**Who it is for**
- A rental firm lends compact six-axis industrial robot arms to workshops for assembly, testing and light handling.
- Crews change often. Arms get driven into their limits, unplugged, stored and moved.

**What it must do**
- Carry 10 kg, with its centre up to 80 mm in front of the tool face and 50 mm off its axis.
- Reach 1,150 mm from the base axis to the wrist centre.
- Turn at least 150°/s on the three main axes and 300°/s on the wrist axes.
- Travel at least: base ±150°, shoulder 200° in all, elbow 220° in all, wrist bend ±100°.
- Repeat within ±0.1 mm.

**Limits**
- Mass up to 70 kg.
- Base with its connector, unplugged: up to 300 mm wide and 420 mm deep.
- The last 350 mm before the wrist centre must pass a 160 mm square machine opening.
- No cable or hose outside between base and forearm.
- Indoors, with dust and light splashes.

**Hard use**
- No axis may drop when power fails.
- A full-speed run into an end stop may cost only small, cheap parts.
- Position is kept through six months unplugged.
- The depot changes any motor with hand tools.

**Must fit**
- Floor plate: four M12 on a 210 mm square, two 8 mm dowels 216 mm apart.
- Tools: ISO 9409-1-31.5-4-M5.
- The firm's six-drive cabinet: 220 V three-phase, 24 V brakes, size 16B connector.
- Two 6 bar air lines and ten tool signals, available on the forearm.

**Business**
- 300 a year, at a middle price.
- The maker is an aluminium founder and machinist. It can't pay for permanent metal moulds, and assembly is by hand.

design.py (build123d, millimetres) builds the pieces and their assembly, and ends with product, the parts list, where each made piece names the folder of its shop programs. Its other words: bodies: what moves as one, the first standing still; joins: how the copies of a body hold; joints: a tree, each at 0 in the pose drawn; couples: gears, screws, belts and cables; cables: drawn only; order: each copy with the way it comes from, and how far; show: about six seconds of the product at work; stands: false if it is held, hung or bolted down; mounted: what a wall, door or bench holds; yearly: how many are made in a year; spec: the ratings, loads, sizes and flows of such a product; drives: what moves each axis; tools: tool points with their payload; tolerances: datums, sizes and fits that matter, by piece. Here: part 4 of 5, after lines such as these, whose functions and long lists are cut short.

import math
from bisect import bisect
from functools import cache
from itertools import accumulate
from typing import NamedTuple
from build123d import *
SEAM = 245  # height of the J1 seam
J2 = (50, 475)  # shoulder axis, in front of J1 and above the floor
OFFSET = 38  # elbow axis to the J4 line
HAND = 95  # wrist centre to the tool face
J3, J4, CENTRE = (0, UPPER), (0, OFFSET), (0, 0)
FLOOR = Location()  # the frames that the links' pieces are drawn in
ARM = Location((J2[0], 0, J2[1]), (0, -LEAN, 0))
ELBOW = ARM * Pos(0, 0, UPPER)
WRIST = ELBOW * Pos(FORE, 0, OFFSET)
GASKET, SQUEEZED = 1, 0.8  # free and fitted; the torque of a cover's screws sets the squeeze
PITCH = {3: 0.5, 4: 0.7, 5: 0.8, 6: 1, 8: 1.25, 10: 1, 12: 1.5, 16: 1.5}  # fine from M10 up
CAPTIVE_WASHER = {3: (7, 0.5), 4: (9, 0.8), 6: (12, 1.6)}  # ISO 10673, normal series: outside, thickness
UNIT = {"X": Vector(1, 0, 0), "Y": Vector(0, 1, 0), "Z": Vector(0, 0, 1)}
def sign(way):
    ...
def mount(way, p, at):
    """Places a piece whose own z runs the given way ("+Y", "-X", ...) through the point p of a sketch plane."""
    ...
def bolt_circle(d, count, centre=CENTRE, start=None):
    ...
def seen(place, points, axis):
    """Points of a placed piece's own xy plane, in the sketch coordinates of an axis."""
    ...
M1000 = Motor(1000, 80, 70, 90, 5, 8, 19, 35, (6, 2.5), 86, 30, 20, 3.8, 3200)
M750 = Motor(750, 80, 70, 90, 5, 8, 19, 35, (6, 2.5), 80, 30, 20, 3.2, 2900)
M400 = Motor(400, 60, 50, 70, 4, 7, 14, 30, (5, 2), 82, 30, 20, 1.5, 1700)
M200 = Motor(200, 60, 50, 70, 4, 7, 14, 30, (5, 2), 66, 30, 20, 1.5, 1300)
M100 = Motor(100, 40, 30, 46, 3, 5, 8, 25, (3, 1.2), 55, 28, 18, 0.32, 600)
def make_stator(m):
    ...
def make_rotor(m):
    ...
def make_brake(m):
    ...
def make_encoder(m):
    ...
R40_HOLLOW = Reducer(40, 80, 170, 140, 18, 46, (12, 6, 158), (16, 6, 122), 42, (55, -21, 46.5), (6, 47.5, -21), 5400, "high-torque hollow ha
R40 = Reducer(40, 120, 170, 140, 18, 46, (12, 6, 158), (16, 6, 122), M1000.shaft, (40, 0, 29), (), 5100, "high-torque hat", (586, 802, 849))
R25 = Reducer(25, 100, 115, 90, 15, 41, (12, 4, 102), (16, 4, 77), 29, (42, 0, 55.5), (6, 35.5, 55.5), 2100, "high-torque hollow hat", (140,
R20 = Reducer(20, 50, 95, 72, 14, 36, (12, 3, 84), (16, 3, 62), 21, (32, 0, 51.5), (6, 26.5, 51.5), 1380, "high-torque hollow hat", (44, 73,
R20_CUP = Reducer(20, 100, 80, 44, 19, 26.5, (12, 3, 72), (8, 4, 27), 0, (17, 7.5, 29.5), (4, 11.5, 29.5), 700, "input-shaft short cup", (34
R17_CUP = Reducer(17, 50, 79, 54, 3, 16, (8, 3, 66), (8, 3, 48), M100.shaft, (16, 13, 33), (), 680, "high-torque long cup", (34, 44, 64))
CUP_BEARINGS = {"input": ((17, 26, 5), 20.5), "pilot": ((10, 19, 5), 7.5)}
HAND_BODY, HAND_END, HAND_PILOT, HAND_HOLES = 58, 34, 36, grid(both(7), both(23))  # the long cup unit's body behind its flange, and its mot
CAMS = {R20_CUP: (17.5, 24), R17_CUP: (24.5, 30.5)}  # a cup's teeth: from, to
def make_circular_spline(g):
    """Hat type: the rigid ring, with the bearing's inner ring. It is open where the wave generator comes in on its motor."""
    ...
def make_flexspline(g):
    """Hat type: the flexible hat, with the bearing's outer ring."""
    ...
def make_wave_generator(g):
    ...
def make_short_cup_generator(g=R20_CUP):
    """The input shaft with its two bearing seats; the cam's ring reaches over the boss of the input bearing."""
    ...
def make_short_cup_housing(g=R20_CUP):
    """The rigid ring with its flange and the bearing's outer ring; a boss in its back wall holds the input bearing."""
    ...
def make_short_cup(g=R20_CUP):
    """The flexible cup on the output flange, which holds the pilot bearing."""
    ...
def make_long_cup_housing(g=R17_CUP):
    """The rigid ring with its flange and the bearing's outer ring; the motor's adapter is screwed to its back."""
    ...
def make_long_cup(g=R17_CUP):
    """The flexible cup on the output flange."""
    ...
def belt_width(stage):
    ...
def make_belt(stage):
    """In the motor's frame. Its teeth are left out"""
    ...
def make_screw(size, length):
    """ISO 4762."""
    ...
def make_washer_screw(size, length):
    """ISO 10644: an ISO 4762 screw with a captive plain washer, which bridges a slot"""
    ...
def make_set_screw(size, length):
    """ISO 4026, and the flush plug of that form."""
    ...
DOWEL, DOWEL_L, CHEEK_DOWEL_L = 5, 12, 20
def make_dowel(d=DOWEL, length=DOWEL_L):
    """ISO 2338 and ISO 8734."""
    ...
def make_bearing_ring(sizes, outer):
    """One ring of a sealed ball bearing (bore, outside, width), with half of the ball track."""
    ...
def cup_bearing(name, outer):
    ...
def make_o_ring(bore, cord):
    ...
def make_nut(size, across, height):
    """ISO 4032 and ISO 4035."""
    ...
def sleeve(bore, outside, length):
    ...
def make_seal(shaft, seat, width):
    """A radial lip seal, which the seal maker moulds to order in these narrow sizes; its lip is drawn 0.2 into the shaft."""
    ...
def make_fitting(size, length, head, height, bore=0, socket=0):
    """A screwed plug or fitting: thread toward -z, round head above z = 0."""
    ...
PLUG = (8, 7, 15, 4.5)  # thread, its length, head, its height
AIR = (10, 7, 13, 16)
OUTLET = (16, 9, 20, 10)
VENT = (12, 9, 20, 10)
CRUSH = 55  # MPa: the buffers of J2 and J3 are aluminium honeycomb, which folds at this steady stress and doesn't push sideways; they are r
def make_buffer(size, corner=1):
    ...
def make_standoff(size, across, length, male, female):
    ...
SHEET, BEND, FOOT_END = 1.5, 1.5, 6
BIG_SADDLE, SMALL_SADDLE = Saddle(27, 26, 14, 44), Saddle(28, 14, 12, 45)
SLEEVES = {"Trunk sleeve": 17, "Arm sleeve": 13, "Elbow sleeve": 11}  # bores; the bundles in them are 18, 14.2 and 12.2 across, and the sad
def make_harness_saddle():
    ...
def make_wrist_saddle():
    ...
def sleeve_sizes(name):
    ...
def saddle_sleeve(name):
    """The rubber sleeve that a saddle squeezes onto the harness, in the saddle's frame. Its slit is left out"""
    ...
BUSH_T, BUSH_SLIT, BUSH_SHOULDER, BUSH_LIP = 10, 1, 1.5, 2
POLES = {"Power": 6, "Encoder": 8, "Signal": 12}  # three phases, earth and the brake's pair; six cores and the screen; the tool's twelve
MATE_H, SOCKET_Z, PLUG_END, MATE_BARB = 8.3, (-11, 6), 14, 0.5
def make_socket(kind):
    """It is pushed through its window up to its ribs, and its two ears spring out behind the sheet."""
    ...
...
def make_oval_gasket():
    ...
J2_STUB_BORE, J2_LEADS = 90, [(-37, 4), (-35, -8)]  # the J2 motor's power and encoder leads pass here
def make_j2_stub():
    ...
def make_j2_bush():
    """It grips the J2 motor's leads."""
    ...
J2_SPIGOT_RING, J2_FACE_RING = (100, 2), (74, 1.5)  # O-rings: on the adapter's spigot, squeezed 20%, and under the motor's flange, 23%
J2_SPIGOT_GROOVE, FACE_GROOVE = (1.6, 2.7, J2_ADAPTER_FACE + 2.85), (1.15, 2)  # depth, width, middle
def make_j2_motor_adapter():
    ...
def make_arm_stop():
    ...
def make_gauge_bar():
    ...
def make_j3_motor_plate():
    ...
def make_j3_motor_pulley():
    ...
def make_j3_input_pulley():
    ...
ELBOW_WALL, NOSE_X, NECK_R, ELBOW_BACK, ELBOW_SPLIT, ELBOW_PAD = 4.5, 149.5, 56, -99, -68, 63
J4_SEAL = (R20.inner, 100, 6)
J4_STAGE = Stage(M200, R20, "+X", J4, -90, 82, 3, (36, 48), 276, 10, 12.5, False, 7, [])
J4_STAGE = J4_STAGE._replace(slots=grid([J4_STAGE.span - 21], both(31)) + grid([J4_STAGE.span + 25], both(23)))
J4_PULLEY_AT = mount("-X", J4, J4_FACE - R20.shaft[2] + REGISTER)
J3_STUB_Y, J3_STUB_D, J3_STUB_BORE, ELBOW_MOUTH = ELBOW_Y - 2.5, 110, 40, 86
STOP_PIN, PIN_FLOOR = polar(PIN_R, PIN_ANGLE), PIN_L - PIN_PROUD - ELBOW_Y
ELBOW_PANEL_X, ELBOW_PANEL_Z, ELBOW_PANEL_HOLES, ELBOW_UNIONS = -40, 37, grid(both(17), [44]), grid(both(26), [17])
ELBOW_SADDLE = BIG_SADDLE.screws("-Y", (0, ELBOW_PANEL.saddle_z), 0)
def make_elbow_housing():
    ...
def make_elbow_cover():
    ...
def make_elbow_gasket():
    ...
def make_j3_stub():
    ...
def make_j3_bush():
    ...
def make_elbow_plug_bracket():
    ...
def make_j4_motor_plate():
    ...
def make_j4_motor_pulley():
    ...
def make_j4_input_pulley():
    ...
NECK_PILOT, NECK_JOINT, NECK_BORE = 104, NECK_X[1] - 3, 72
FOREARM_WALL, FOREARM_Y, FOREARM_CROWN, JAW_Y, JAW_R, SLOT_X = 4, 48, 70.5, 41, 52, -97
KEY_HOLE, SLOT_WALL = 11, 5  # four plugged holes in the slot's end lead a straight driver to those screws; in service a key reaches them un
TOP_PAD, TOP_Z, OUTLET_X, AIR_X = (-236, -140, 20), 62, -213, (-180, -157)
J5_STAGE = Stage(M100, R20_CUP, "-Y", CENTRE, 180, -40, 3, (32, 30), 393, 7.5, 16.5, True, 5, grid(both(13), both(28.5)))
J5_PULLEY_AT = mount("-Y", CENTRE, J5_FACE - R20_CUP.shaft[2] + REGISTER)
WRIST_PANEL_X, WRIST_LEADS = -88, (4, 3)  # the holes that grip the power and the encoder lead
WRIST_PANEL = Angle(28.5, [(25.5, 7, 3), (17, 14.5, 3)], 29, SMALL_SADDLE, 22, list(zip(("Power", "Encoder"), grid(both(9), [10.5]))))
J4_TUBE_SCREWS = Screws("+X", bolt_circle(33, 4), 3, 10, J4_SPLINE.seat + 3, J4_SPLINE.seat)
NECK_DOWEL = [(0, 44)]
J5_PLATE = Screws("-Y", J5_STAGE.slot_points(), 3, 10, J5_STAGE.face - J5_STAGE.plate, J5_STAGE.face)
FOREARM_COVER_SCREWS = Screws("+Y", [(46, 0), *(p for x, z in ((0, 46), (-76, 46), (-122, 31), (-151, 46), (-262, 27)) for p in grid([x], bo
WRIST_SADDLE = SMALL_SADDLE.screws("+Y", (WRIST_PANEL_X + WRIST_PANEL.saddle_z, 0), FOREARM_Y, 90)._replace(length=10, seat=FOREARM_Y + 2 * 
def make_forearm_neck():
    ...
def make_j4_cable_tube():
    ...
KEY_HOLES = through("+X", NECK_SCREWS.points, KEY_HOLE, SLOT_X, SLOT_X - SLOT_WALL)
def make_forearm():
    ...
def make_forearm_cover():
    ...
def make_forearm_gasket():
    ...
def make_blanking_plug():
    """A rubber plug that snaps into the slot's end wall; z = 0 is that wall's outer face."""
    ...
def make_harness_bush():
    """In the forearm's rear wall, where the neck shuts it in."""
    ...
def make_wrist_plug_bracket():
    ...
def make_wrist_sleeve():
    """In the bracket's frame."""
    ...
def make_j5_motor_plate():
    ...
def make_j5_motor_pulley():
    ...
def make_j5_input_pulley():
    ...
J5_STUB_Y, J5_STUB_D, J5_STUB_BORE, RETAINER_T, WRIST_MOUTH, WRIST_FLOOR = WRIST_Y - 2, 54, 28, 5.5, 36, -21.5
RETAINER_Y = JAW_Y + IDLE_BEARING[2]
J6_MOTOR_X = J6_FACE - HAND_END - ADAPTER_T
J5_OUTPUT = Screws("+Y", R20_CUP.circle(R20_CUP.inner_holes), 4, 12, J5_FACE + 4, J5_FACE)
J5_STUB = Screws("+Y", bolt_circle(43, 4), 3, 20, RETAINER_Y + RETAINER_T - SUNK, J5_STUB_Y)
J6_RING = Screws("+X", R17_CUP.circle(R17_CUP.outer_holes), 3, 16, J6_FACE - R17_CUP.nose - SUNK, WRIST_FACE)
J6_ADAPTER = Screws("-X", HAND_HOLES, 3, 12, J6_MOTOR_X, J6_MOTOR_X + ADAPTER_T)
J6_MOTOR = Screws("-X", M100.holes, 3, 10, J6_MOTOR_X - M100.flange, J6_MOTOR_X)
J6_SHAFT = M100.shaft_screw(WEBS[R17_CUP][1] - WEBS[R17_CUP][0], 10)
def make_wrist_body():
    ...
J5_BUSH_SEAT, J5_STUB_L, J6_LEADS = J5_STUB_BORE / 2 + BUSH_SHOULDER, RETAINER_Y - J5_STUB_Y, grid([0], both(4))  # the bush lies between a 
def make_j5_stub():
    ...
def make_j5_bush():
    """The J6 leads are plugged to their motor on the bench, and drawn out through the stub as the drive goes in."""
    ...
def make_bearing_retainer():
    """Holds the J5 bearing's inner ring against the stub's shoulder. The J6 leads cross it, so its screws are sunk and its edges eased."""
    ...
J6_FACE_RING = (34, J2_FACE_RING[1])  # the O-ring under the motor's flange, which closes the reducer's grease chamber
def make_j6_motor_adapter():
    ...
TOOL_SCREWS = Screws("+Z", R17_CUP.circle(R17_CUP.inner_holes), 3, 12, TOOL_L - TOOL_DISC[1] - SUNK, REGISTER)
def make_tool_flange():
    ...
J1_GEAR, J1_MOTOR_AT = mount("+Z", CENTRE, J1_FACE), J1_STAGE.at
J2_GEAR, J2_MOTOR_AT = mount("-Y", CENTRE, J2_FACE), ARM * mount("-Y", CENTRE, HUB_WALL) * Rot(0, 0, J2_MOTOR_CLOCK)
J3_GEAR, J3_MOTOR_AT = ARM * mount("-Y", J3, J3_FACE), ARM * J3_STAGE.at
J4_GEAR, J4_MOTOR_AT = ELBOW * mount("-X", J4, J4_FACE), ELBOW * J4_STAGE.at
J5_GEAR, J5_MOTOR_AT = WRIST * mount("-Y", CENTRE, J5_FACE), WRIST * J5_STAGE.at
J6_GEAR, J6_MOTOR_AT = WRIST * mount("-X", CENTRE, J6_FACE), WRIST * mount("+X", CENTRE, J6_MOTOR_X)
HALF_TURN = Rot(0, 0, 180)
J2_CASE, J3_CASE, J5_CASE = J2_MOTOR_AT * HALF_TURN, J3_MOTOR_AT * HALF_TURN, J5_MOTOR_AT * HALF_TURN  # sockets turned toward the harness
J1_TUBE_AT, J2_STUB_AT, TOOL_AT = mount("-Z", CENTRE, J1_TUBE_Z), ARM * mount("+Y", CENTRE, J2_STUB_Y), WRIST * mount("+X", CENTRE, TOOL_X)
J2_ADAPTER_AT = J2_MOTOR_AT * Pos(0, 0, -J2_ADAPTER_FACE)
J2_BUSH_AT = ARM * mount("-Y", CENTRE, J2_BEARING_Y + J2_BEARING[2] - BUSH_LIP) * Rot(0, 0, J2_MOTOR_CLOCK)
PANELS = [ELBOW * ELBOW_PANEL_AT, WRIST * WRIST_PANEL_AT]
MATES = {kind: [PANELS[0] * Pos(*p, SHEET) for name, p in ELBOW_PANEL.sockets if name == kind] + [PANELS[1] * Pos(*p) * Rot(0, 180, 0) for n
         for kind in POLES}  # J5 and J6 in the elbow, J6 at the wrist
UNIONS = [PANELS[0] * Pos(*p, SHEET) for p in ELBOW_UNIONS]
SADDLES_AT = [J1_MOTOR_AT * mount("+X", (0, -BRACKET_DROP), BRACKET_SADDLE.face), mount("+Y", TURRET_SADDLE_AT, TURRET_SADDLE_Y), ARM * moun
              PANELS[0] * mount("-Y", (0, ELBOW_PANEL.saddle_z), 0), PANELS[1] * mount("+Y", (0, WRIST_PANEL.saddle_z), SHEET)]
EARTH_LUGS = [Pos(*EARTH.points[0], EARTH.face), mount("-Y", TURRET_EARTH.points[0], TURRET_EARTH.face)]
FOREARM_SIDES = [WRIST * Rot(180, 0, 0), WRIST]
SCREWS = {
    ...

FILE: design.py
    "J5 motor screw": (J5_STAGE.motor_screws(), J5_MOTOR_AT),
    "J5 plate screw": (J5_PLATE, WRIST),
    "Wrist saddle screw": (WRIST_SADDLE, WRIST),
    "Right forearm cover screw": (FOREARM_COVER_SCREWS, FOREARM_SIDES[0]),
    "Left forearm cover screw": (FOREARM_COVER_SCREWS, FOREARM_SIDES[1]),
    "J5 output screw": (J5_OUTPUT, WRIST),
    "J5 stub screw": (J5_STUB, WRIST),
    "J6 ring screw": (J6_RING, WRIST),
    "J6 adapter screw": (J6_ADAPTER, WRIST),
    "J6 motor screw": (J6_MOTOR, WRIST),
    "J6 shaft screw": (J6_SHAFT, J6_MOTOR_AT),
    "Tool flange screw": (TOOL_SCREWS, TOOL_AT),
}
WASHER_SCREWS = {"J1 plate screw": 8, "J3 plate screw": 2.8, "J4 plate screw": 2.8, "J5 plate screw": 1.1}  # those that clamp the motor plates' slots, and their grams


def screws(name):
    pattern, home = SCREWS[name]
    make = make_washer_screw if name in WASHER_SCREWS else make_screw
    return [home * place * make(pattern.size, pattern.length) for place in pattern.places()]


def set_screw_at(stage):
    return stage.at * stage.pulley_at * mount("+Y", (0, stage.set_screw_z), stage.motor.shaft / 2 + stage.set_screw[1])


if __name__ == "__main__":
    plug, air_fitting = make_fitting(*PLUG, socket=5), make_fitting(*AIR, bore=4)
    earth_washer, cheek_dowel = sleeve(5.3, 10, 0.5), make_dowel(DOWEL, CHEEK_DOWEL_L)
    assembly = Compound(children=[
        FLOOR * make_base(),  # Base-1
        Pos(0, 0, BOTTOM_SCREWS.seat) * make_bottom_plate(),  # Bottom plate-1
        Pos(0, 0, BOTTOM_Z - SQUEEZED) * make_bottom_gasket(),  # Bottom gasket-1
        mount("+X", CENTRE, PANEL_SCREWS.seat) * make_connector_plate(),  # Connector plate-1
        mount("+X", CENTRE, PANEL_X - SQUEEZED) * make_connector_gasket(),  # Connector gasket-1
        CONNECTOR_AT * make_connector(),  # Connector housing-1
        CONNECTOR_AT * make_connector_insert(),  # Connector insert-1
        *[CONNECTOR_AT * turn * make_connector_lever() for turn in (FLOOR, HALF_TURN)],  # Connector lever
        *[CONNECTOR_AT * turn * make_lever_grip() for turn in (FLOOR, HALF_TURN)],  # Connector lever grip
        *[mount("-X", p, PANEL_SCREWS.seat) * air_fitting for p in AIR_INLETS],  # Air inlet
        EARTH_LUGS[0] * make_earth_lug(),  # Earth lug-1
        Pos(*EARTH.points[0], EARTH.seat) * earth_washer,  # Earth washer-1
        HATCH * make_battery_hatch(),  # Battery hatch-1
        HATCH * make_hatch_gasket(),  # Hatch gasket-1
        *[HATCH * Pos(*p, HATCH_BOSS) * make_standoff(*STANDOFF) for p in BOARD_HOLES],  # Standoff
        HATCH * Pos(0, 0, BOARD_Z) * make_encoder_board(),  # Encoder board-1
        HATCH * make_cell_holder(),  # Cell holder-1
        HATCH * make_cell(),  # Back-up cell-1
        mount("+Y", VENT_AT, VENT_Y) * make_fitting(*VENT, socket=6),  # Vent-1
        FLOOR * make_j1_stop(),  # J1 stop-1
        *[mount(way, (STOP_X[1] - 8, STOP_Z[2] - 8), sign(way) * STOP_W / 2) * make_buffer(J1_BUFFER) for way in ("-Y", "+Y")],  # J1 buffer
        Pos(0, 0, RIM_Z - J1_SEAL[2] - 1) * make_seal(*J1_SEAL),  # J1 seal-1
        J1_GEAR * make_circular_spline(R40_HOLLOW),  # J1 circular spline-1
        J1_GEAR * make_flexspline(R40_HOLLOW),  # J1 flexspline-1
        J1_GEAR * make_wave_generator(R40_HOLLOW),  # J1 wave generator-1
        J1_PULLEY_AT * make_j1_input_pulley(),  # J1 input pulley-1
        J1_MOTOR_AT * make_belt(J1_STAGE),  # J1 belt-1
        J1_MOTOR_AT * J1_STAGE.pulley_at * make_j1_motor_pulley(),  # J1 motor pulley-1
        set_screw_at(J1_STAGE) * make_set_screw(*J1_STAGE.set_screw),  # J1 set screw-1
        J1_MOTOR_AT * make_j1_motor_plate(),  # J1 motor plate-1
        J1_MOTOR_AT * make_stator(M750),  # J1 motor stator-1
        J1_MOTOR_AT * make_rotor(M750),  # J1 motor rotor-1
        J1_MOTOR_AT * make_brake(M750),  # J1 brake-1
        J1_MOTOR_AT * make_encoder(M750),  # J1 encoder-1
        J1_MOTOR_AT * mount("+X", CENTRE, BRACKET_SCREWS.face) * make_harness_bracket(),  # Harness bracket-1
        SADDLES_AT[0] * make_harness_saddle(),  # Harness saddle-1
        SADDLES_AT[0] * saddle_sleeve("Trunk sleeve"),  # Trunk sleeve-1

        FLOOR * make_turret(),  # Turret-1
        Pos(0, 0, SKIRT_Z - WEAR_SLEEVE[2]) * make_wear_sleeve(),  # J1 wear sleeve-1
        J1_TUBE_AT * make_j1_cable_tube(),  # J1 cable tube-1
        *[place * make_shoulder_stop() for place in SHOULDER_STOPS],  # Shoulder stop
        *[place * mount("-X", (0, STOP_H - J2_BUFFER[1] / 2), 0) * make_buffer(J2_BUFFER) for place in SHOULDER_STOPS],  # J2 buffer
        mount("-Y", *SIDE_PLUG) * plug,  # Side grease plug-1
        *[mount("+X", *at) * plug for at in (DRAIN_PLUG, FRONT_PLUG)],  # Front grease plug
        Pos(J2[0], 0, J2[1]) * J2_GEAR * Rot(0, 0, J2_CLOCK) * make_flexspline(R40),  # J2 flexspline-1
        *[mount("+Y", p, TURRET_SPLIT - CHEEK_DOWEL_L / 2) * cheek_dowel for p in TURRET_DOWELS],  # Turret dowel
        EARTH_LUGS[1] * make_earth_lug(),  # Earth lug-2
        mount("-Y", TURRET_EARTH.points[0], TURRET_EARTH.seat) * earth_washer,  # Earth washer-2
        FLOOR * make_turret_cheek(),  # Turret cheek-1
        mount("+Y", J2, J2_BEARING_Y) * make_bearing_ring(J2_BEARING, True),  # J2 bearing outer ring-1
        mount("+Y", J2, J2_BEARING_Y + J2_BEARING[2]) * make_wave_washer(J2_BEARING, J2_WAVES),  # J2 wave washer-1
        SADDLES_AT[1] * make_harness_saddle(),  # Harness saddle-2
        SADDLES_AT[1] * saddle_sleeve("Trunk sleeve"),  # Trunk sleeve-2
        mount("+Y", CENTRE, TURRET_COVER_Y) * make_turret_gasket(),  # Turret gasket-1
        FLOOR * make_turret_cover(),  # Turret cover-1

        ARM * make_upper_arm(),  # Upper arm-1
        ARM * J2_GEAR * Rot(0, 0, J2_SPLINE_CLOCK) * make_circular_spline(R40),  # J2 circular spline-1
        ARM * J2_GEAR * Rot(0, 0, J2_MOTOR_CLOCK) * make_wave_generator(R40),  # J2 wave generator-1
        J2_ADAPTER_AT * make_j2_motor_adapter(),  # J2 motor adapter-1
        J2_ADAPTER_AT * Pos(0, 0, J2_SPIGOT_GROOVE[2]) * make_o_ring(*J2_SPIGOT_RING),  # J2 adapter O-ring-1
        J2_MOTOR_AT * Pos(0, 0, FACE_GROOVE[0] / 2) * make_o_ring(*J2_FACE_RING),  # J2 motor O-ring-1
        J2_CASE * make_stator(M1000),  # J2 motor stator-1
        J2_MOTOR_AT * make_rotor(M1000),  # J2 motor rotor-1
        J2_CASE * make_brake(M1000),  # J2 brake-1
        J2_CASE * make_encoder(M1000),  # J2 encoder-1
        J2_STUB_AT * make_j2_stub(),  # J2 stub-1
        mount("+Y", J2, J2_BEARING_Y) * make_bearing_ring(J2_BEARING, False),  # J2 bearing inner ring-1
        J2_BUSH_AT * make_j2_bush(),  # J2 bush-1
        ARM * HUB_PLUG * make_set_screw(*HUB_PLUG_SIZE),  # Hub plug-1
        ARM * ARM_STOP_AT * make_arm_stop(),  # Arm stop-1
        ARM * GAUGE_PLACE * make_gauge_bar(),  # Gauge bar-1
        J3_GEAR * make_flexspline(R25),  # J3 flexspline-1
        J3_GEAR * make_wave_generator(R25),  # J3 wave generator-1
        ARM * mount("+Y", J3, -BOSS_Y - J3_SEAL[2]) * make_seal(*J3_SEAL),  # J3 seal-1
        *[ARM * place * make_buffer(J3_BUFFER, 2) for place in J3_BUFFERS_AT],  # J3 buffer
        ARM * J3_PULLEY_AT * make_j3_input_pulley(),  # J3 input pulley-1
        J3_MOTOR_AT * make_belt(J3_STAGE),  # J3 belt-1
        J3_MOTOR_AT * J3_STAGE.pulley_at * make_j3_motor_pulley(),  # J3 motor pulley-1
        ARM * set_screw_at(J3_STAGE) * make_set_screw(*J3_STAGE.set_screw),  # J3 set screw-1
        J3_MOTOR_AT * make_j3_motor_plate(),  # J3 motor plate-1
        J3_CASE * make_stator(M400),  # J3 motor stator-1
        J3_MOTOR_AT * make_rotor(M400),  # J3 motor rotor-1
        J3_CASE * make_brake(M400),  # J3 brake-1
        J3_CASE * make_encoder(M400),  # J3 encoder-1
        *[ARM * mount("+Y", p, ARM_SPLIT - CHEEK_DOWEL_L / 2) * cheek_dowel for p in ARM_DOWELS],  # Arm dowel
        ARM * make_upper_arm_cheek(),  # Upper arm cheek-1
        ARM * mount("+Y", J3, J3_BEARING_Y) * make_bearing_ring(IDLE_BEARING, True),  # J3 bearing outer ring-1
        ARM * mount("+Y", J3, J3_BEARING_Y + IDLE_BEARING[2]) * make_wave_washer(IDLE_BEARING, J3_WAVES),  # J3 wave washer-1
        SADDLES_AT[2] * make_harness_saddle(),  # Harness saddle-3
        SADDLES_AT[2] * saddle_sleeve("Arm sleeve"),  # Arm sleeve-1
        *[ARM * place * Pos(0, 0, -SQUEEZED) * make_oval_gasket() for place in OVAL_COVER_AT],  # Oval gasket
        *[ARM * place * make_oval_cover() for place in OVAL_COVER_AT],  # Oval cover
        *[ARM * place * Pos(*p, OVAL_PLUG_Z) * plug for place in OVAL_COVER_AT for p in OVAL_PLUGS],  # Cover plug

        ELBOW * make_elbow_housing(),  # Elbow housing-1
        J3_GEAR * make_circular_spline(R25),  # J3 circular spline-1
        ELBOW * mount("-Y", STOP_PIN, PIN_FLOOR) * make_dowel(PIN_D, PIN_L),  # J3 stop pin-1
        ELBOW * mount("+Y", CENTRE, J3_STUB_Y) * make_j3_stub(),  # J3 stub-1
        ELBOW * mount("+Y", CENTRE, J3_BEARING_Y) * make_bearing_ring(IDLE_BEARING, False),  # J3 bearing inner ring-1
        ELBOW * mount("-Y", CENTRE, J3_BEARING_Y + IDLE_BEARING[2] - BUSH_LIP) * make_j3_bush(),  # J3 bush-1
        J4_GEAR * make_flexspline(R20),  # J4 flexspline-1
        J4_GEAR * make_wave_generator(R20),  # J4 wave generator-1
        ELBOW * mount("+X", J4, NOSE_X - J4_SEAL[2]) * make_seal(*J4_SEAL),  # J4 seal-1
        ELBOW * J4_PULLEY_AT * make_j4_input_pulley(),  # J4 input pulley-1
        J4_MOTOR_AT * make_belt(J4_STAGE),  # J4 belt-1
        J4_MOTOR_AT * J4_STAGE.pulley_at * make_j4_motor_pulley(),  # J4 motor pulley-1
        ELBOW * set_screw_at(J4_STAGE) * make_set_screw(*J4_STAGE.set_screw),  # J4 set screw-1
        J4_MOTOR_AT * make_j4_motor_plate(),  # J4 motor plate-1
        J4_MOTOR_AT * make_stator(M200),  # J4 motor stator-1
        J4_MOTOR_AT * make_rotor(M200),  # J4 motor rotor-1
        J4_MOTOR_AT * make_brake(M200),  # J4 brake-1
        J4_MOTOR_AT * make_encoder(M200),  # J4 encoder-1
        PANELS[0] * make_elbow_plug_bracket(),  # Elbow plug bracket-1
        *[place * make_socket("Power") for place in MATES["Power"]],  # Power socket
        *[place * make_plug("Power") for place in MATES["Power"]],  # Power plug
        *[place * make_socket("Encoder") for place in MATES["Encoder"]],  # Encoder socket
        *[place * make_plug("Encoder") for place in MATES["Encoder"]],  # Encoder plug
        MATES["Signal"][0] * make_socket("Signal"),  # Signal socket-1
        MATES["Signal"][0] * make_plug("Signal"),  # Signal plug-1
        *[place * air_fitting for place in UNIONS],  # Air union
        *[place * Pos(0, 0, -SHEET) * Rot(180, 0, 30) * make_nut(AIR[0], 16, 5) for place in UNIONS],  # Air union nut
        SADDLES_AT[3] * make_harness_saddle(),  # Harness saddle-4
        SADDLES_AT[3] * saddle_sleeve("Elbow sleeve"),  # Elbow sleeve-1

        *[PANELS[0] * mount("+Y", p, SHEET) * make_nut(4, 7, 3.2) for p in ELBOW_SADDLE.points],  # Elbow saddle nut
        ELBOW * mount("-X", CENTRE, ELBOW_SPLIT) * make_elbow_gasket(),  # Elbow gasket-1
        ELBOW * make_elbow_cover(),  # Elbow cover-1

        WRIST * make_forearm_neck(),  # Forearm neck-1
        J4_GEAR * make_circular_spline(R20),  # J4 circular spline-1
        WRIST * mount("-X", CENTRE, J4_TUBE_SCREWS.seat) * make_j4_cable_tube(),  # J4 cable tube-1
        WRIST * mount("+X", NECK_DOWEL[0], NECK_JOINT - DOWEL_L / 2) * make_dowel(),  # Neck dowel-1
        WRIST * make_forearm(),  # Forearm-1
        WRIST * mount("+X", CENTRE, NECK_JOINT) * make_harness_bush(),  # Harness bush-1
        *[WRIST * mount("+X", p, SLOT_X) * make_blanking_plug() for p in KEY_HOLES.where],  # Blanking plug
        WRIST * Pos(OUTLET_X, 0, TOP_Z) * make_fitting(*OUTLET, socket=9),  # Tool socket-1
        *[WRIST * Pos(x, 0, TOP_Z) * air_fitting for x in AIR_X],  # Air outlet
        J5_GEAR * make_short_cup_housing(),  # J5 circular spline-1
        J5_GEAR * make_short_cup_generator(),  # J5 wave generator-1
        J5_GEAR * cup_bearing("input", False),  # J5 input bearing inner ring-1
        J5_GEAR * cup_bearing("input", True),  # J5 input bearing outer ring-1
        J5_GEAR * cup_bearing("pilot", False),  # J5 pilot bearing inner ring-1
        WRIST * J5_PULLEY_AT * make_j5_input_pulley(),  # J5 input pulley-1
        J5_MOTOR_AT * make_belt(J5_STAGE),  # J5 belt-1
        J5_MOTOR_AT * J5_STAGE.pulley_at * make_j5_motor_pulley(),  # J5 motor pulley-1
        WRIST * set_screw_at(J5_STAGE) * make_set_screw(*J5_STAGE.set_screw),  # J5 set screw-1
        J5_MOTOR_AT * make_j5_motor_plate(),  # J5 motor plate-1
        J5_CASE * make_stator(M100),  # J5 motor stator-1
        J5_MOTOR_AT * make_rotor(M100),  # J5 motor rotor-1
        J5_CASE * make_brake(M100),  # J5 brake-1
        J5_CASE * make_encoder(M100),  # J5 encoder-1
        WRIST * mount("+Y", CENTRE, JAW_Y) * make_bearing_ring(IDLE_BEARING, True),  # J5 bearing outer ring-1
        PANELS[1] * make_wrist_plug_bracket(),  # Wrist plug bracket-1
        SADDLES_AT[4] * make_wrist_saddle(),  # Wrist saddle-1
        PANELS[1] * Pos(0, 0, WRIST_PANEL.saddle_z - BUSH_T / 2) * make_wrist_sleeve(),  # Wrist sleeve-1
        *[side * mount("+Y", CENTRE, FOREARM_Y) * make_forearm_gasket() for side in FOREARM_SIDES],  # Forearm gasket
        *[side * make_forearm_cover() for side in FOREARM_SIDES],  # Forearm cover

        WRIST * make_wrist_body(),  # Wrist body-1
        J5_GEAR * make_short_cup(),  # J5 flexspline-1
        J5_GEAR * cup_bearing("pilot", True),  # J5 pilot bearing outer ring-1
        WRIST * mount("+Y", CENTRE, J5_STUB_Y) * make_j5_stub(),  # J5 stub-1
        WRIST * mount("+Y", CENTRE, JAW_Y) * make_bearing_ring(IDLE_BEARING, False),  # J5 bearing inner ring-1
        WRIST * mount("+Y", CENTRE, RETAINER_Y) * make_bearing_retainer(),  # Bearing retainer-1
        WRIST * mount("-Y", CENTRE, RETAINER_Y) * make_j5_bush(),  # J5 bush-1
        J6_GEAR * make_long_cup_housing(),  # J6 circular spline-1
        J6_GEAR * make_wave_generator(R17_CUP),  # J6 wave generator-1
        J6_MOTOR_AT * make_j6_motor_adapter(),  # J6 motor adapter-1
        J6_MOTOR_AT * Pos(0, 0, FACE_GROOVE[0] / 2) * make_o_ring(*J6_FACE_RING),  # J6 motor O-ring-1
        J6_MOTOR_AT * make_stator(M100),  # J6 motor stator-1
        J6_MOTOR_AT * make_rotor(M100),  # J6 motor rotor-1
        J6_MOTOR_AT * make_brake(M100),  # J6 brake-1
        J6_MOTOR_AT * make_encoder(M100),  # J6 encoder-1
        J6_GEAR * make_long_cup(),  # J6 flexspline-1
        TOOL_AT * make_tool_flange(),  # Tool flange-1

        *screws("Bottom plate screw"),  # Bottom plate screw
        *screws("Connector plate screw"),  # Connector plate screw
        *screws("Connector screw"),  # Connector screw
        *screws("Earth screw"),  # Earth screw
        *screws("Hatch screw"),  # Hatch screw
        *screws("Board screw"),  # Board screw
        *screws("Cell holder screw"),  # Cell holder screw
        *screws("J1 stop screw"),  # J1 stop screw
        *screws("J1 spline screw"),  # J1 spline screw
        *screws("J1 ring screw"),  # J1 ring screw
        *screws("J1 tube screw"),  # J1 tube screw
        *screws("J1 pulley screw"),  # J1 pulley screw
        *screws("J1 motor screw"),  # J1 motor screw
        *screws("J1 plate screw"),  # J1 plate screw
        *screws("Bracket screw with thread lock"),  # Bracket screw with thread lock
        *screws("Base saddle screw"),  # Base saddle screw
        *screws("Shoulder stop screw"),  # Shoulder stop screw
        *screws("J2 ring screw"),  # J2 ring screw
        *screws("Turret cheek screw"),  # Turret cheek screw
        *screws("Turret earth screw"),  # Turret earth screw
        *screws("Turret saddle screw"),  # Turret saddle screw
        *screws("Turret cover screw"),  # Turret cover screw
        *screws("J2 spline screw"),  # J2 spline screw
        *screws("J2 motor screw"),  # J2 motor screw
        *screws("J2 adapter screw"),  # J2 adapter screw
        *screws("J2 shaft screw"),  # J2 shaft screw
        *screws("J2 stub screw"),  # J2 stub screw
        *screws("Arm stop screw"),  # Arm stop screw
        *screws("Gauge bar screw"),  # Gauge bar screw
        *screws("J3 ring screw"),  # J3 ring screw
        *screws("J3 pulley screw"),  # J3 pulley screw
        *screws("J3 motor screw"),  # J3 motor screw
        *screws("J3 plate screw"),  # J3 plate screw
        *screws("Arm cheek screw"),  # Arm cheek screw
        *screws("Arm saddle screw"),  # Arm saddle screw
        *screws("Right oval cover screw"),  # Right oval cover screw
        *screws("Left oval cover screw"),  # Left oval cover screw
        *screws("J3 spline screw"),  # J3 spline screw
        *screws("J3 stub screw"),  # J3 stub screw
        *screws("J4 ring screw"),  # J4 ring screw
        *screws("J4 pulley screw"),  # J4 pulley screw
        *screws("J4 motor screw"),  # J4 motor screw
        *screws("J4 plate screw"),  # J4 plate screw
        *screws("Elbow bracket screw"),  # Elbow bracket screw
        *screws("Elbow saddle screw"),  # Elbow saddle screw
        *screws("Elbow cover screw"),  # Elbow cover screw
        *screws("J4 spline screw"),  # J4 spline screw
        *screws("J4 tube screw"),  # J4 tube screw
        *screws("Neck screw"),  # Neck screw
        *screws("J5 ring screw"),  # J5 ring screw
        *screws("J5 pulley screw"),  # J5 pulley screw
        *screws("J5 motor screw"),  # J5 motor screw
        *screws("J5 plate screw"),  # J5 plate screw
        *screws("Wrist saddle screw"),  # Wrist saddle screw
        *screws("Right forearm cover screw"),  # Right forearm cover screw
        *screws("Left forearm cover screw"),  # Left forearm cover screw
        *screws("J5 output screw"),  # J5 output screw
        *screws("J5 stub screw"),  # J5 stub screw
        *screws("J6 ring screw"),  # J6 ring screw
        *screws("J6 adapter screw"),  # J6 adapter screw
        *screws("J6 motor screw"),  # J6 motor screw
        *screws("J6 shaft screw"),  # J6 shaft screw
        *screws("Tool flange screw"),  # Tool flange screw
    ])


# ---------------------------------------------------------------- harness
# The cables lie side by side in a greased braid, which is left out
BEND_RADII = 5  # cable diameters, where there is room
HOME = {"base": FLOOR, "turret": FLOOR, "upper arm": ARM, "elbow": ELBOW, "forearm": WRIST, "wrist": WRIST}


def on(link, *points, home=None):
    """Corners of a cable's way, each with the link that holds it."""
    return [(link, ((home or HOME[link]) * Pos(*p)).position) for p in points]


def in_oval(*points):
    return on("upper arm", *points, home=ARM * OVAL_AT)


def through_sleeve(link, k, *along):
    """Corners on the axis of a saddle's sleeve."""
    return on(link, *((0, at, BIG_SADDLE.height / 2) for at in along), home=SADDLES_AT[k])


# The harness has three lengths: the trunk, from the base's connector to the elbow's sockets; the forearm's, from the plugs there to J5, the outlets and the wrist's plugs; and the two J6 leads
OVAL_RUN = ARM_SADDLE_Y + BIG_SADDLE.height / 2
J3_LOOP = [(0, -92), (52, -40), (52, 22), (22, 52), (-22, 52), (-50, 22), (-50, -48), (0, -48)]  # one slack turn round J3, under the left oval cover
TRUNK = [*on("base", (-133, -26, 78), (-108, -50, 62), (-78, -52, 54), (-11, -64, 47)), *through_sleeve("base", 0, -37, 26), *on("base", (0, 0, 150)),
         *on("turret", (0, 0, 300)), *through_sleeve("turret", 1, 78, -24),
         *on("upper arm", (0, 130, -14), (0, 30, 86), (-20, 22, 170)), *in_oval((0, 22, -282), (0, OVAL_RUN, -236), *((x, OVAL_RUN, z) for x, z in J3_LOOP), (0, OVAL_RUN, 0)),
         *on("elbow", (0, 26, 0), (26, 26, 30))]
J1_BORE, SHOULDER, ARM_MIDDLE, ELBOW_BORE = 7, 10, 13, 16 + len(J3_LOOP)  # corners of the trunk at which cables leave it


def lane(low, high=None, end=len(TRUNK)):
    """The corners of a cable that lies at `low` from the trunk's middle, and at `high` beyond the J3 motor, where the bundle closes up."""
    points = [p for _, p in TRUNK]
    legs = [(b - a).normalized() for a, b in zip(points, points[1:])]
    offsets = {J1_BORE - 1: Vector(*low)}
    for k, step in [*((k, 1) for k in range(J1_BORE, len(legs))), *((k, -1) for k in range(J1_BORE - 2, -1, -1))]:
        mitre = (legs[k] + legs[k - step]).normalized()
        offsets[k] = offsets[k - step] - mitre * 2 * offsets[k - step].dot(mitre)
    corners = []
    for k, (link, p) in enumerate(TRUNK[:end]):
        leg, offset = legs[max(k - 1, 0)], offsets[max(k - 1, 0)]
        mitre = leg + legs[min(k, len(legs) - 1)]
        corners.append((link, p + offset - leg * offset.dot(mitre) / leg.dot(mitre)))
    return corners[:ARM_MIDDLE] + lane(high, end=end)[ARM_MIDDLE:] if high else corners


def cable(d, colour, *parts):
    """A cable through its corners, which are rounded."""
    links, points = zip(*(corner for part in parts for corner in part))
    legs = [b - a for a, b in zip(points, points[1:])]
    halves = [0, *(math.tan(math.radians(a.get_angle(b)) / 2) for a, b in zip(legs, legs[1:])), 0]
    room = [(leg.length - 0.2) / (a + b) for leg, a, b in zip(legs, halves, halves[1:])]
    through = [(links[0], points[0], legs[0])]
    for k in range(1, len(legs)):
        cut = halves[k] * min(BEND_RADII * d, room[k - 1], room[k])
        through += [(links[k], points[k] - legs[k - 1].normalized() * cut, legs[k - 1]), (links[k], points[k] + legs[k].normalized() * cut, legs[k])]
    through.append((links[-1], points[-1], legs[-1]))
    return {"d": d, "finish": f"{colour} rubber", "through": [[link, [round(v, 2) for v in p], [round(v, 4) for v in way.normalized()]] for link, p, way in through]}


def from_connector(y, z, run=14):
    x = PANEL_SCREWS.seat + CONNECTOR_BACK
    return on("base", (x, y, CONNECTOR_Z + z), (x + run, y, CONNECTOR_Z + z))


def from_board(socket, run=20):
    return on("base", *((*socket, BOARD_SCREWS.seat + SOCKET_H + out) for out in (0, run)), home=HATCH)


def from_air_inlet(k):
    return on("base", *((PANEL_SCREWS.seat + x, *AIR_INLETS[k]) for x in (AIR[1], 40)))


def to_motor(link, case, m, side, along, run):
    """Ends on a side (-1, 1) of the motor's terminal block, or on its front (0)."""
    z = m.encoder / 2 - 1 - m.length
    return on(link, *((m.block - 5, side * (m.frame / 5 + out), z + along) if side else (m.block + out, along, z) for out in (run, 0)), home=case)


def to_elbow(place, end=SOCKET_Z[0], run=68):
    """From the front into a socket or union of the elbow's bracket."""
    return on("elbow", (0, 0, -run), (0, 0, end), home=place)


def from_elbow(place, y, z, turn, start=PLUG_END):
    """Out of a plug or union, back through the sleeve under the bracket, and through the J4 tube and the harness bush; y and z are its place in the bundle."""
    low = ELBOW_PANEL_Z - BIG_SADDLE.height / 2 + z
    return [*on("elbow", (0, 0, start), (0, 0, turn), home=place), *on("elbow", (ELBOW_PANEL_X - SHEET - turn, y, low), (-20, y, low), (60, y, OFFSET + z)), *on("forearm", (-262, y, z))]


def to_top(x, y, length):
    return on("forearm", (x, y, 12), (x, 0, TOP_Z - length))


def to_wrist(place, y):
    """Under the J5 motor, and out into the left cover to its plug."""
    return [*on("forearm", (-195, y, -31), (WRIST_PANEL_X - 30, y, -31)), *on("forearm", (0, 0, 30), (0, 0, PLUG_END), home=place)]


def to_j6(place, k):
    """From its socket through the wrist's sleeve, in a slack loop round J5 and clear of the retainer, and back through the bush in the hollow stub."""
    z, y = J6_LEADS[k][1], RETAINER_Y + RETAINER_T + 3.5
    r = 28.5 - 0.8 * z
    return [*on("forearm", (0, 0, SOCKET_Z[0]), (0, 0, -36), home=place), *on("forearm", (z / 2 - 24, y, r), (r, y, r), (r, y + 4, z), (0, y + 4, z)),
            *on("wrist", (0, 24, z), (J6_MOTOR_X - M100.stator - M100.brake - 2, 24, z))]


def to_j2(k, y):
    """Through the J2 bush to the back of the motor."""
    x, z = seen(ARM.inverse() * J2_BUSH_AT, J2_LEADS, "Y")[k]
    return on("upper arm", (x, y, z), (x, HUB_WALL + M1000.length, z))


def to_j4(x, z, along):
    """Out of the J3 stub to the left side of the motor's terminal block."""
    return [*on("elbow", (x, 42, z)), *to_motor("elbow", J4_MOTOR_AT, M200, -1, along, 10)]


def to_lug(link, place, run):
    return on(link, *((-LUG_L - out, 0, -LUG_T) for out in (run, 0)), home=place)


POWER, ENCODER = MATES["Power"], MATES["Encoder"]
CABLES = [
    cable(6, "orange", from_connector(10, -32), on("base", (-118, 48, 38), (-30.5, 56, 25)), to_motor("base", J1_MOTOR_AT, M750, 1, -4, 12)[1:]),
    cable(6, "orange", from_connector(-10, -32), lane((-1.1, 5.9), end=SHOULDER), on("turret", (82, 122, 442), (60, 128, 512)), to_j2(0, 128)),
    cable(6, "orange", from_connector(0, -24), lane((5.9, -0.9), end=ARM_MIDDLE), to_motor("upper arm", J3_CASE, M400, 0, -6, 60)),
    cable(4.5, "orange", from_connector(-10, -16), lane((-6.7, -0.9), (-4.8, 0.6), ELBOW_BORE), to_j4(-3.1, 3.7, 4)),
    cable(4.5, "orange", from_connector(0, -8), lane((1, 1), (4.6, 1.4)), to_elbow(POWER[0])),
    cable(4.5, "orange", from_elbow(POWER[0], 2.2, 3.1, 35), to_motor("forearm", J5_CASE, M100, 0, 3, 38)),
    cable(4.5, "orange", from_connector(-10, 0), lane((-5.8, 3.5), (-2.3, 4.3)), to_elbow(POWER[1])),
    cable(4.5, "orange", from_elbow(POWER[1], -2.3, 3.1, 35), to_wrist(POWER[2], 10)),
    cable(4.5, "orange", to_j6(POWER[2], 0)),
    cable(3.5, "black", from_board(ENCODER_SOCKETS[0]), on("base", (-132, 18, 52), (-100, 48, 34), (-30.5, 46, 33)), to_motor("base", J1_MOTOR_AT, M750, 1, 4, 12)[1:]),
    cable(3.5, "black", from_board(ENCODER_SOCKETS[1]), lane((1.5, -7.1), end=SHOULDER), on("turret", (86, 114, 438), (62, 120, 516)), to_j2(1, 120)),
    cable(3.5, "black", from_board(ENCODER_SOCKETS[2]), lane((4.7, -5.5), end=ARM_MIDDLE), to_motor("upper arm", J3_CASE, M400, 0, 6, 60)),
    cable(3.5, "black", from_board(ENCODER_SOCKETS[3]), lane((-5.4, -4.8), (-4.2, -3.3), ELBOW_BORE), to_j4(-5.3, 0.4, -4)),
    cable(3.5, "black", from_board(ENCODER_SOCKETS[4]), lane((-3, 0.6), (0.7, 1.2)), to_elbow(ENCODER[0])),
    cable(3.5, "black", from_elbow(ENCODER[0], 1.8, -3.8, 43), to_motor("forearm", J5_CASE, M100, 0, -3, 38)),
    cable(3.5, "black", from_board(ENCODER_SOCKETS[5]), lane((-2.5, -2.9), (-1, -1.9)), to_elbow(ENCODER[1])),
    cable(3.5, "black", from_elbow(ENCODER[1], -1.8, -3.8, 43), to_wrist(ENCODER[2], 14.5)),
    cable(3.5, "black", to_j6(ENCODER[2], 1)),
    cable(4, "grey", from_connector(-10, 10), lane((3.9, 5.8), (2, 4.7)), to_elbow(MATES["Signal"][0])),
    cable(4, "grey", from_elbow(MATES["Signal"][0], 0, -0.5, 40), to_top(OUTLET_X, 0, OUTLET[1])),
    cable(4, "blue", from_air_inlet(0), lane((1.5, -3.3), (4.3, -2.8)), to_elbow(UNIONS[0], -AIR[1])),
    cable(4, "blue", from_elbow(UNIONS[0], 4, -0.8, 37, AIR[3]), to_top(AIR_X[0], 0, AIR[1])),
    cable(4, "blue", from_air_inlet(1), lane((-2.2, -6.6), (1, -5)), to_elbow(UNIONS[1], -AIR[1])),
    cable(4, "blue", from_elbow(UNIONS[1], -4, -0.8, 37, AIR[3]), on("forearm", (-190, -6, 27), (AIR_X[1], 0, 30), (AIR_X[1], 0, TOP_Z - AIR[1]))),
    cable(6, "black", from_connector(8, 22, 32), on("base", (-130, -36, CONNECTOR_Z + 22)), from_board(TRUNK_SOCKET, 68)[::-1]),
    cable(3, "green", from_connector(10, 34), on("base", (-125, 58, 138), (0, 62, 138)), to_lug("base", EARTH_LUGS[0], 14)),
    cable(3, "green", from_connector(-10, 34), lane((6.6, 3.5), end=J1_BORE + 1), to_lug("turret", EARTH_LUGS[1], 10)),
    cable(2, "red", on("base", (5, 15, CELL_Z), (5, 38, CELL_Z), (0, 40, BOARD_Z + 18), (*CELL_SOCKET, BOARD_Z + 18), home=HATCH), from_board(CELL_SOCKET)[:1]),
]


# ---------------------------------------------------------------- product
AXES = {  # motor, reducer, belt stage, turns of the wave generator for one of the joint
    "J1": (M750, R40_HOLLOW, J1_STAGE, -R40_HOLLOW.ratio), "J2": (M1000, R40, None, R40.ratio), "J3": (M400, R25, J3_STAGE, R25.ratio + 1),
    "J4": (M200, R20, J4_STAGE, R20.ratio + 1), "J5": (M100, R20_CUP, J5_STAGE, -R20_CUP.ratio), "J6": (M100, R17_CUP, None, -R17_CUP.ratio)}
RATINGS = {"J1": (178, 395, 240), "J2": (305, 650, 190), "J3": (114, 204, 250), "J4": (33, 73, 400), "J5": (20, 56, 380), "J6": (11, 30, 600)}  # N m rated and peak, degrees a second
LINKS = ["base", "turret", "upper arm", "elbow", "forearm", "wrist", "flange"]
JOINTS = {"J1": (Pos(0, 0, SEAM), "+Z"), "J2": (ARM, "+Y"), "J3": (ELBOW, "+Y"), "J4": (ELBOW * Pos(NOSE_X, 0, OFFSET), "+X"), "J5": (WRIST, "+Y"), "J6": (WRIST * Pos(HAND, 0, 0), "+X")}
MOTORS = {"J1": ("base", J1_MOTOR_AT), "J2": ("upper arm", J2_MOTOR_AT), "J3": ("upper arm", J3_MOTOR_AT), "J4": ("elbow", J4_MOTOR_AT), "J5": ("forearm", J5_MOTOR_AT), "J6": ("wrist", J6_MOTOR_AT)}
BELTED = [j for j, axis in AXES.items() if axis[2]]
COUNT = {name: len(pattern.points) for name, (pattern, _) in SCREWS.items()} | dict.fromkeys(["Standoff", "Blanking plug", "Cover plug"], 4) | dict.fromkeys(
    ["Connector lever", "Connector lever grip", "Air inlet", "Air union", "Air union nut", "Air outlet", "Elbow saddle nut", "J1 buffer", "J2 buffer", "J3 buffer", "Shoulder stop", "Front grease plug", "Turret dowel", "Arm dowel",
     "Oval gasket", "Oval cover", "Forearm gasket", "Forearm cover"], 2)


def every(*names):
    """All copies of the named pieces; a name that has its number stands for that copy."""
    return [copy for name in names for copy in ([name] if name[-2] == "-" or name[0] == "@" else [f"{name}-{k + 1}" for k in range(COUNT.get(name, 1))])]


def motor_parts(j):
    return [f"{j} motor stator", f"{j} motor rotor", f"{j} brake", f"{j} encoder"]


def case_parts(j):
    return [name for name in motor_parts(j) if "rotor" not in name]


def rings(j):
    return [f"{j} bearing inner ring", f"{j} bearing outer ring"]


def gear_parts(j):
    return [f"{j} flexspline", f"{j} circular spline", f"{j} wave generator", *(ring for name in CUP_BEARINGS if AXES[j][1] is R20_CUP for ring in rings(f"{j} {name}"))]


def mates(half, place):
    """The sockets or the plugs in the elbow (0) or at the wrist (1)."""
    return [f"{kind} {half}-{k + 1}" for kind in POLES for k in range(len(MATES[kind])) if (k == 2) == place]


def made(material, finish, *names):
    return {name: {"folder": name.lower().replace(" ", "_"), "material": material, "finish": finish} for name in names}


def bought(what, material, finish, grams, threads=(), **more):
    return {"bought": what, "material": material, "finish": finish, "grams": grams, **({"threads": list(threads)} if threads else {}), **more}


def thread(d, p, a, b, male=False):
    return {"male": male, "d": d, "pitch": PITCH[d], "from": [*p, a], "to": [*p, b]}


def fitting(what, sizes, grams):
    return bought(f"{what} M{sizes[0]}x{PITCH[sizes[0]]}", "brass C360", "nickel", grams, [thread(sizes[0], CENTRE, 0, -sizes[1], True)])


def washer_screw(pattern, grams):
    shank = thread(pattern.size, CENTRE, 0, CAPTIVE_WASHER[pattern.size][1] - pattern.length, True)
    return bought(f"socket cap screw M{pattern.size}x{pattern.length} with captive plain washer, ISO 10644", "alloy steel 42CrMo4", "zinc steel", grams, [shank])


def standoff(sizes, material, finish, grams):
    size, _, length, male, female = sizes
    return bought(f"hexagon standoff M{size} x {length}, male and female", material, finish, grams, [thread(size, CENTRE, 0, -male, True), thread(size, CENTRE, length, length - female)])


def drive_pieces(j):
    m, g, stage, _ = AXES[j]
    motor = f"AC servo motor {m.watts} W 220 V, frame {m.frame}, 3000 rpm rated, 6000 peak, with shaft seal, 24 V brake {m.holds} N m and 23-bit absolute encoder"
    gear = "strain wave reducer size {}, ratio {}:1, {} type, {} N m average and {} repeated peak, with O-rings and crossed roller bearing for {} N m".format(g.size, g.ratio, g.kind, *g.limits)
    gear += ", input shaft on two ball bearings" * (stage is not None)
    shaft = [thread(m.centre[0], CENTRE, m.reach, m.reach - m.centre[1])]
    output = [thread(g.inner_holes[1], p, 0, 3 * g.inner_holes[1]) for p in g.circle(g.inner_holes)]
    adapter = [thread(3, p, HAND_END, HAND_END - 8) for p in HAND_HOLES if g is R17_CUP]
    count, circle, end = g.input_holes or (0, 0, 0)
    pulley = [thread(3, p, end, end + (9 if end < 0 else -9)) for p in (bolt_circle(circle, count) if count else [])]
    shares = (0.24, 0.555, 0.175, 0.009, 0.009, 0.006, 0.006) if g is R20_CUP else (0.33, 0.55, 0.12) if g in CAMS else (0.5, 0.33, 0.17)
    holes = [output, adapter, pulley, [], [], [], []] if g in CAMS else [[], output, pulley]
    pieces = {name: bought(motor, "steel C45", finish, round(share * m.grams), shaft * ("rotor" in name))
              for name, share, finish in zip(motor_parts(j), (0.57, 0.2, 0.17, 0.06), ("black paint", "steel", "dark grey paint", "black plastic"))}
    pieces |= {name: bought(gear, "alloy steel 42CrMo4", "white paint" if name == "J6 circular spline" else "steel", round(share * g.grams), threads) for name, share, threads in zip(gear_parts(j), shares, holes)}
    if stage:
        pieces |= made("aluminium 6061-T6", "aluminium", f"{j} motor plate", f"{j} motor pulley", f"{j} input pulley")
        pieces[f"{j} belt"] = bought(f"toothed belt HTD {stage.length}-{stage.pitch}M-{belt_width(stage)}, {stage.pitch} mm pitch", "rubber CR", "black rubber", round(stage.length * belt_width(stage) * stage.pitch / 1200))
        pieces[f"{j} set screw"] = {"bought": "ISO4026 M{}x{}".format(*stage.set_screw)}
    return pieces


def bearing(j, number, sizes, grams):
    return dict.fromkeys(rings(j), bought("ball bearing {}-2RS C3, {} x {} x {}".format(number, *sizes), "bearing steel 100Cr6", "steel", grams / 2))


def way_of(home, way):
    return [round(v, 4) for v in (Location(home.position * 0, home.orientation) * Pos(UNIT[way[1]] * sign(way))).position]


def spot(place):
    return [round(v, 2) for v in place.position]


def put(way, *names, home=ARM, travel=450):
    """One step; on the links, x and z are those of the link."""
    return {"put": every(*names), "from": way_of(home, way), "travel": travel}


def up(*names):
    return put("-Z", *names, home=FLOOR)


def down(*names):
    return put("+Z", *names, home=FLOOR)


def fasten(name):
    pattern, home = SCREWS[name]
    return put(pattern.way, name, home=home)


def group(name, first, *steps):
    return {"group": name, "steps": [{"put": every(*first)}, *steps]}


def motor_group(j, *more, pulley=None):
    """A motor with its plate and pulley, built on the bench."""
    stage, home = AXES[j][2], MOTORS[j][1]
    return group(f"{j} motor", motor_parts(j), put("+Z", f"{j} motor plate", home=home), fasten(f"{j} motor screw"), put("+Z", pulley or f"{j} motor pulley", home=home), put("+Y", f"{j} set screw", home=home * stage.pulley_at), *more)


def hinge(name, on, moves, place, way, **more):
    return {"name": name, "type": "hinge", "on": on, "moves": moves, "at": spot(place), "axis": way_of(place, way), **more}


def drive_joints(j):
    """The rotor, and the reducer's input shaft where a belt lies between them."""
    (link, motor), (axis, way) = MOTORS[j], JOINTS[j]
    rotor = {**hinge(f"{j} rotor", link, f"{j} rotor", motor, "+Z"), "axis": way_of(axis, way)}
    return [rotor, hinge(f"{j} input", link, f"{j} input", axis, way)] if j in BELTED else [rotor]


def drive_couples(j):
    output = "flexspline" if AXES[j][3] < 0 else "circular spline"
    gear = {"follows": f"{j} input" if j in BELTED else f"{j} rotor", "drive": j, "ratio": AXES[j][3], "between": every(f"{j} wave generator", f"{j} {output}"), "unit": True}
    belt = {"follows": f"{j} rotor", "drive": f"{j} input", "between": every(f"{j} motor pulley", f"{j} input pulley"), "belt": f"{j} belt-1"}
    return [gear, belt] if j in BELTED else [gear]


CONNECTOR = "heavy-duty connector size 16B, 72 contacts 250 V 10 A and earth, bulkhead housing with two levers"


def in_line(seat, pilot, other, zone):
    """A link's two seats on one axis: a point on the reducer's seat, one on its pilot's wall, and one on the wall of the stub's seat."""
    return {"datums": [seat, pilot], "features": [{"at": pilot, "size": "H7"}, {"at": other, "size": "H7", "position": zone}]}


product = {
    "name": "Six-axis industrial robot arm",
    "yearly": 300,
    "pieces": {
        **made("aluminium A356", "white paint", "Base", "Turret", "Turret cheek", "Turret cover", "Upper arm", "Upper arm cheek", "Oval cover", "Elbow housing", "Elbow cover", "Forearm neck", "Forearm", "Forearm cover", "Wrist body"),
        **made("aluminium 5052-H32", "white paint", "Connector plate", "Bottom plate"),
        **made("aluminium 5052-H32", "aluminium", "Harness bracket"),
        **made("aluminium 6061-T6", "white paint", "Battery hatch", "Gauge bar"),
        **made("aluminium 6061-T6", "aluminium", "Bearing retainer", "J2 motor adapter", "J6 motor adapter"),
        **made("aluminium 7075-T6", "aluminium", "J2 stub", "J3 stub", "J5 stub"),
        **made("structural steel S355", "white paint", "J1 stop"),
        **made("steel C45", "white paint", "Shoulder stop", "Arm stop"),
        **made("steel C45", "blackened steel", "Tool flange"),
        **made("steel DC01", "zinc steel", "Harness saddle", "Wrist saddle", "Elbow plug bracket", "Wrist plug bracket"),
        **made("acetal (POM)", "white plastic", "J1 cable tube", "J4 cable tube"),
        **made("rubber NBR", "grey rubber", "Bottom gasket", "Connector gasket", "Hatch gasket", "Turret gasket", "Oval gasket", "Elbow gasket", "Forearm gasket", "J2 bush", "J3 bush", "Harness bush", "J5 bush", "Wrist sleeve"),  # 40 Shore A
        **made("FR4", "green plastic", "Encoder board"),
        **{name: piece for j in AXES for name, piece in drive_pieces(j).items()},
        **bearing("J2", 6820, J2_BEARING, 310), **bearing("J3", 6810, IDLE_BEARING, 52), **bearing("J5", 6810, IDLE_BEARING, 52),
        **{f"{j} wave washer": bought(f"wave washer for bearing seat {sizes[1]}, {waves} waves, strip {WASHER_T}, free height {WASHER_FREE}", "spring steel", "blackened steel", grams, flexible=True)
           for j, sizes, waves, grams in (("J2", J2_BEARING, J2_WAVES, 5), ("J3", IDLE_BEARING, J3_WAVES, 2))},

        **{f"{j} seal": bought("radial lip seal {} x {} x {}".format(*sizes), "rubber NBR", "black rubber", grams) for j, sizes, grams in (("J1", J1_SEAL, 90), ("J3", J3_SEAL, 35), ("J4", J4_SEAL, 25))},
        # Every screw is of class 12.9 and is set with thread lock, which also seals the threads that run through a wall; the names leave that out
        **{name: {"bought": f"ISO4762 M{pattern.size}x{pattern.length}", "finish": "zinc steel"} for name, (pattern, _) in SCREWS.items() if name not in WASHER_SCREWS},
        **{name: washer_screw(SCREWS[name][0], grams) for name, grams in WASHER_SCREWS.items()},
        **{name: {"bought": f"ISO2338 {DOWEL}x{length}"} for name, length in (("Turret dowel", CHEEK_DOWEL_L), ("Arm dowel", CHEEK_DOWEL_L), ("Neck dowel", DOWEL_L))},
        **{f"{j} buffer": bought("crush buffer {} x {} x {}, aluminium honeycomb of {} MPa with a 3 mm hardened steel face".format(*size, CRUSH), "aluminium 5052-H32", "aluminium", grams)
           for j, size, grams in (("J2", J2_BUFFER, 13), ("J3", J3_BUFFER, 4.5))},
        **{name: {"bought": "ORING {}x{}".format(*size)} for name, size in (("J2 adapter O-ring", J2_SPIGOT_RING), ("J2 motor O-ring", J2_FACE_RING), ("J6 motor O-ring", J6_FACE_RING))},
        **{f"{kind} {half}": bought(f"{poles}-pole {what}, 3 mm pitch, crimp contacts 600 V 5 A", "PA6", "black plastic", round(poles * grams, 1))
           for kind, poles in POLES.items() for half, what, grams in (("socket", "snap-in panel socket", 0.3), ("plug", "latching plug", 0.2))},
        **dict.fromkeys(["Side grease plug", "Front grease plug", "Cover plug"], fitting("sealing plug", PLUG, 8)),
        **dict.fromkeys(["Air inlet", "Air union", "Air outlet"], fitting("bulkhead push-in union for 4 mm air tube,", AIR, 14)),
        "Air union nut": {"bought": f"ISO4035 M{AIR[0]}x{PITCH[AIR[0]]}"},
        "Elbow saddle nut": {"bought": "ISO4032 M4"},
        "J3 stop pin": bought(f"hardened dowel pin ISO 8734, {PIN_D} m6 x {PIN_L}", "bearing steel 100Cr6", "steel", 26.3),
        "J1 buffer": bought("urethane buffer pad 70 Shore D, {} x {} x {}".format(*J1_BUFFER), "TPU", "light grey rubber", 0.8),
        "J1 wear sleeve": bought("seal wear sleeve {} x {} x {}, hardened and plunge ground to Ra 0.4".format(*WEAR_SLEEVE), "bearing steel 100Cr6", "steel", 220),
        **{name: bought("slit rubber cable sleeve {} x {} x {}".format(*sleeve_sizes(name)), "rubber CR", "black rubber", grams) for name, grams in zip(SLEEVES, (6.5, 8, 9))},
        "Hub plug": fitting("flush socket plug DIN 906", HUB_PLUG_SIZE, 3),
        "Earth lug": bought("ring terminal M5, 2.5 mm2", "copper", "tin", 1),
        "Earth washer": {"bought": "DIN137 M5"},
        "Vent": fitting("membrane vent", VENT, 18),
        "Tool socket": fitting("12-pole feed-through signal socket 24 V 1.5 A with cap,", OUTLET, 25),
        "Blanking plug": bought(f"rubber blanking plug for an {KEY_HOLE} mm hole", "rubber EPDM", "white rubber", 1.3),
        "Connector housing": bought(CONNECTOR, "aluminium A380", "light grey paint", 120),
        "Connector insert": bought(CONNECTOR, "PC", "grey plastic", 110),
        "Connector lever": bought(CONNECTOR, "stainless steel 304", "steel", 22),
        "Connector lever grip": bought(CONNECTOR, "PA6", "black plastic", 6),
        "Standoff": standoff(STANDOFF, "brass C360", "nickel", 6),
        "Cell holder": bought("cell holder 1/2 AA with lead and JST PH plug", "PA6", "black plastic", 4),
        "Back-up cell": bought("primary lithium cell ER14250, 3.6 V 1.2 Ah", "stainless steel 304", "purple plastic", 9),
    },
    "bodies": {
        "base": every("Base"),
        "turret": every("Turret", "J1 wear sleeve", "J1 flexspline", "J1 ring screw", "J1 cable tube", "J1 tube screw", "Shoulder stop", "Shoulder stop screw", "J2 buffer", "Side grease plug", "Front grease plug", "J2 flexspline", "J2 ring screw",
                        "Turret dowel", "Turret cheek", "Turret cheek screw", "J2 bearing outer ring", "J2 wave washer", "Earth lug-2", "Earth washer-2", "Turret earth screw", "Harness saddle-2", "Trunk sleeve-2",
                        "Turret saddle screw", "Turret gasket", "Turret cover", "Turret cover screw"),
        "upper arm": every("Upper arm", "J2 circular spline", "J2 spline screw", *case_parts("J2"), "J2 motor screw", "J2 motor adapter", "J2 adapter screw", "J2 adapter O-ring", "J2 motor O-ring",
                           "J2 stub", "J2 stub screw", "J2 bearing inner ring", "J2 bush", "Hub plug", "Arm stop", "Arm stop screw", "Gauge bar",
                           "Gauge bar screw", "J3 flexspline", "J3 ring screw", "J3 seal", "J3 buffer", "J3 belt", "J3 motor plate", "J3 plate screw", *case_parts("J3"), "J3 motor screw", "Arm dowel", "Upper arm cheek", "Arm cheek screw",
                           "J3 bearing outer ring", "J3 wave washer", "Harness saddle-3", "Arm sleeve", "Arm saddle screw", "Oval gasket", "Oval cover", "Right oval cover screw", "Left oval cover screw", "Cover plug"),
        "elbow": every("Elbow housing", "J3 circular spline", "J3 spline screw", "J3 stop pin", "J3 stub", "J3 stub screw", "J3 bush", "J3 bearing inner ring", "J4 flexspline", "J4 ring screw", "J4 seal", "J4 belt",
                       "J4 motor plate", "J4 plate screw", *case_parts("J4"), "J4 motor screw", "Elbow plug bracket", "Elbow bracket screw", *mates("socket", 0), *mates("plug", 0), "Air union", "Air union nut",
                       "Harness saddle-4", "Elbow sleeve", "Elbow saddle screw", "Elbow saddle nut", "Elbow gasket", "Elbow cover", "Elbow cover screw"),
        "forearm": every("Forearm", "Forearm neck", "Neck dowel", "Neck screw", "J4 circular spline", "J4 spline screw", "J4 cable tube", "J4 tube screw", "Harness bush", "Blanking plug", "Tool socket", "Air outlet", "J5 circular spline",
                         "J5 ring screw", "J5 belt", "J5 motor plate", "J5 plate screw", *case_parts("J5"), "J5 motor screw", "J5 bearing outer ring", "Wrist sleeve", "Wrist saddle", "Wrist saddle screw", "Forearm gasket", "Forearm cover",
                         "Right forearm cover screw", "Left forearm cover screw", "J5 input bearing outer ring", "Wrist plug bracket", *mates("socket", 1), *mates("plug", 1)),
        "wrist": every("Wrist body", "J5 flexspline", "J5 pilot bearing outer ring", "J5 output screw", "J5 stub", "J5 stub screw", "J5 bearing inner ring", "Bearing retainer", "J5 bush", "J6 circular spline", "J6 ring screw", "J6 motor adapter", "J6 adapter screw",
                       "J6 motor O-ring", *case_parts("J6"), "J6 motor screw"),
        "flange": every("Tool flange", "J6 flexspline", "Tool flange screw"),
        **{f"{j} rotor": every(f"{j} motor rotor", *([f"{j} motor pulley", f"{j} set screw"] if j in BELTED else [f"{j} wave generator", f"{j} shaft screw"])) for j in AXES},
        **{f"{j} input": every(f"{j} wave generator", f"{j} input pulley", f"{j} pulley screw", *(name for name in gear_parts(j) if "inner" in name)) for j in BELTED},
    },
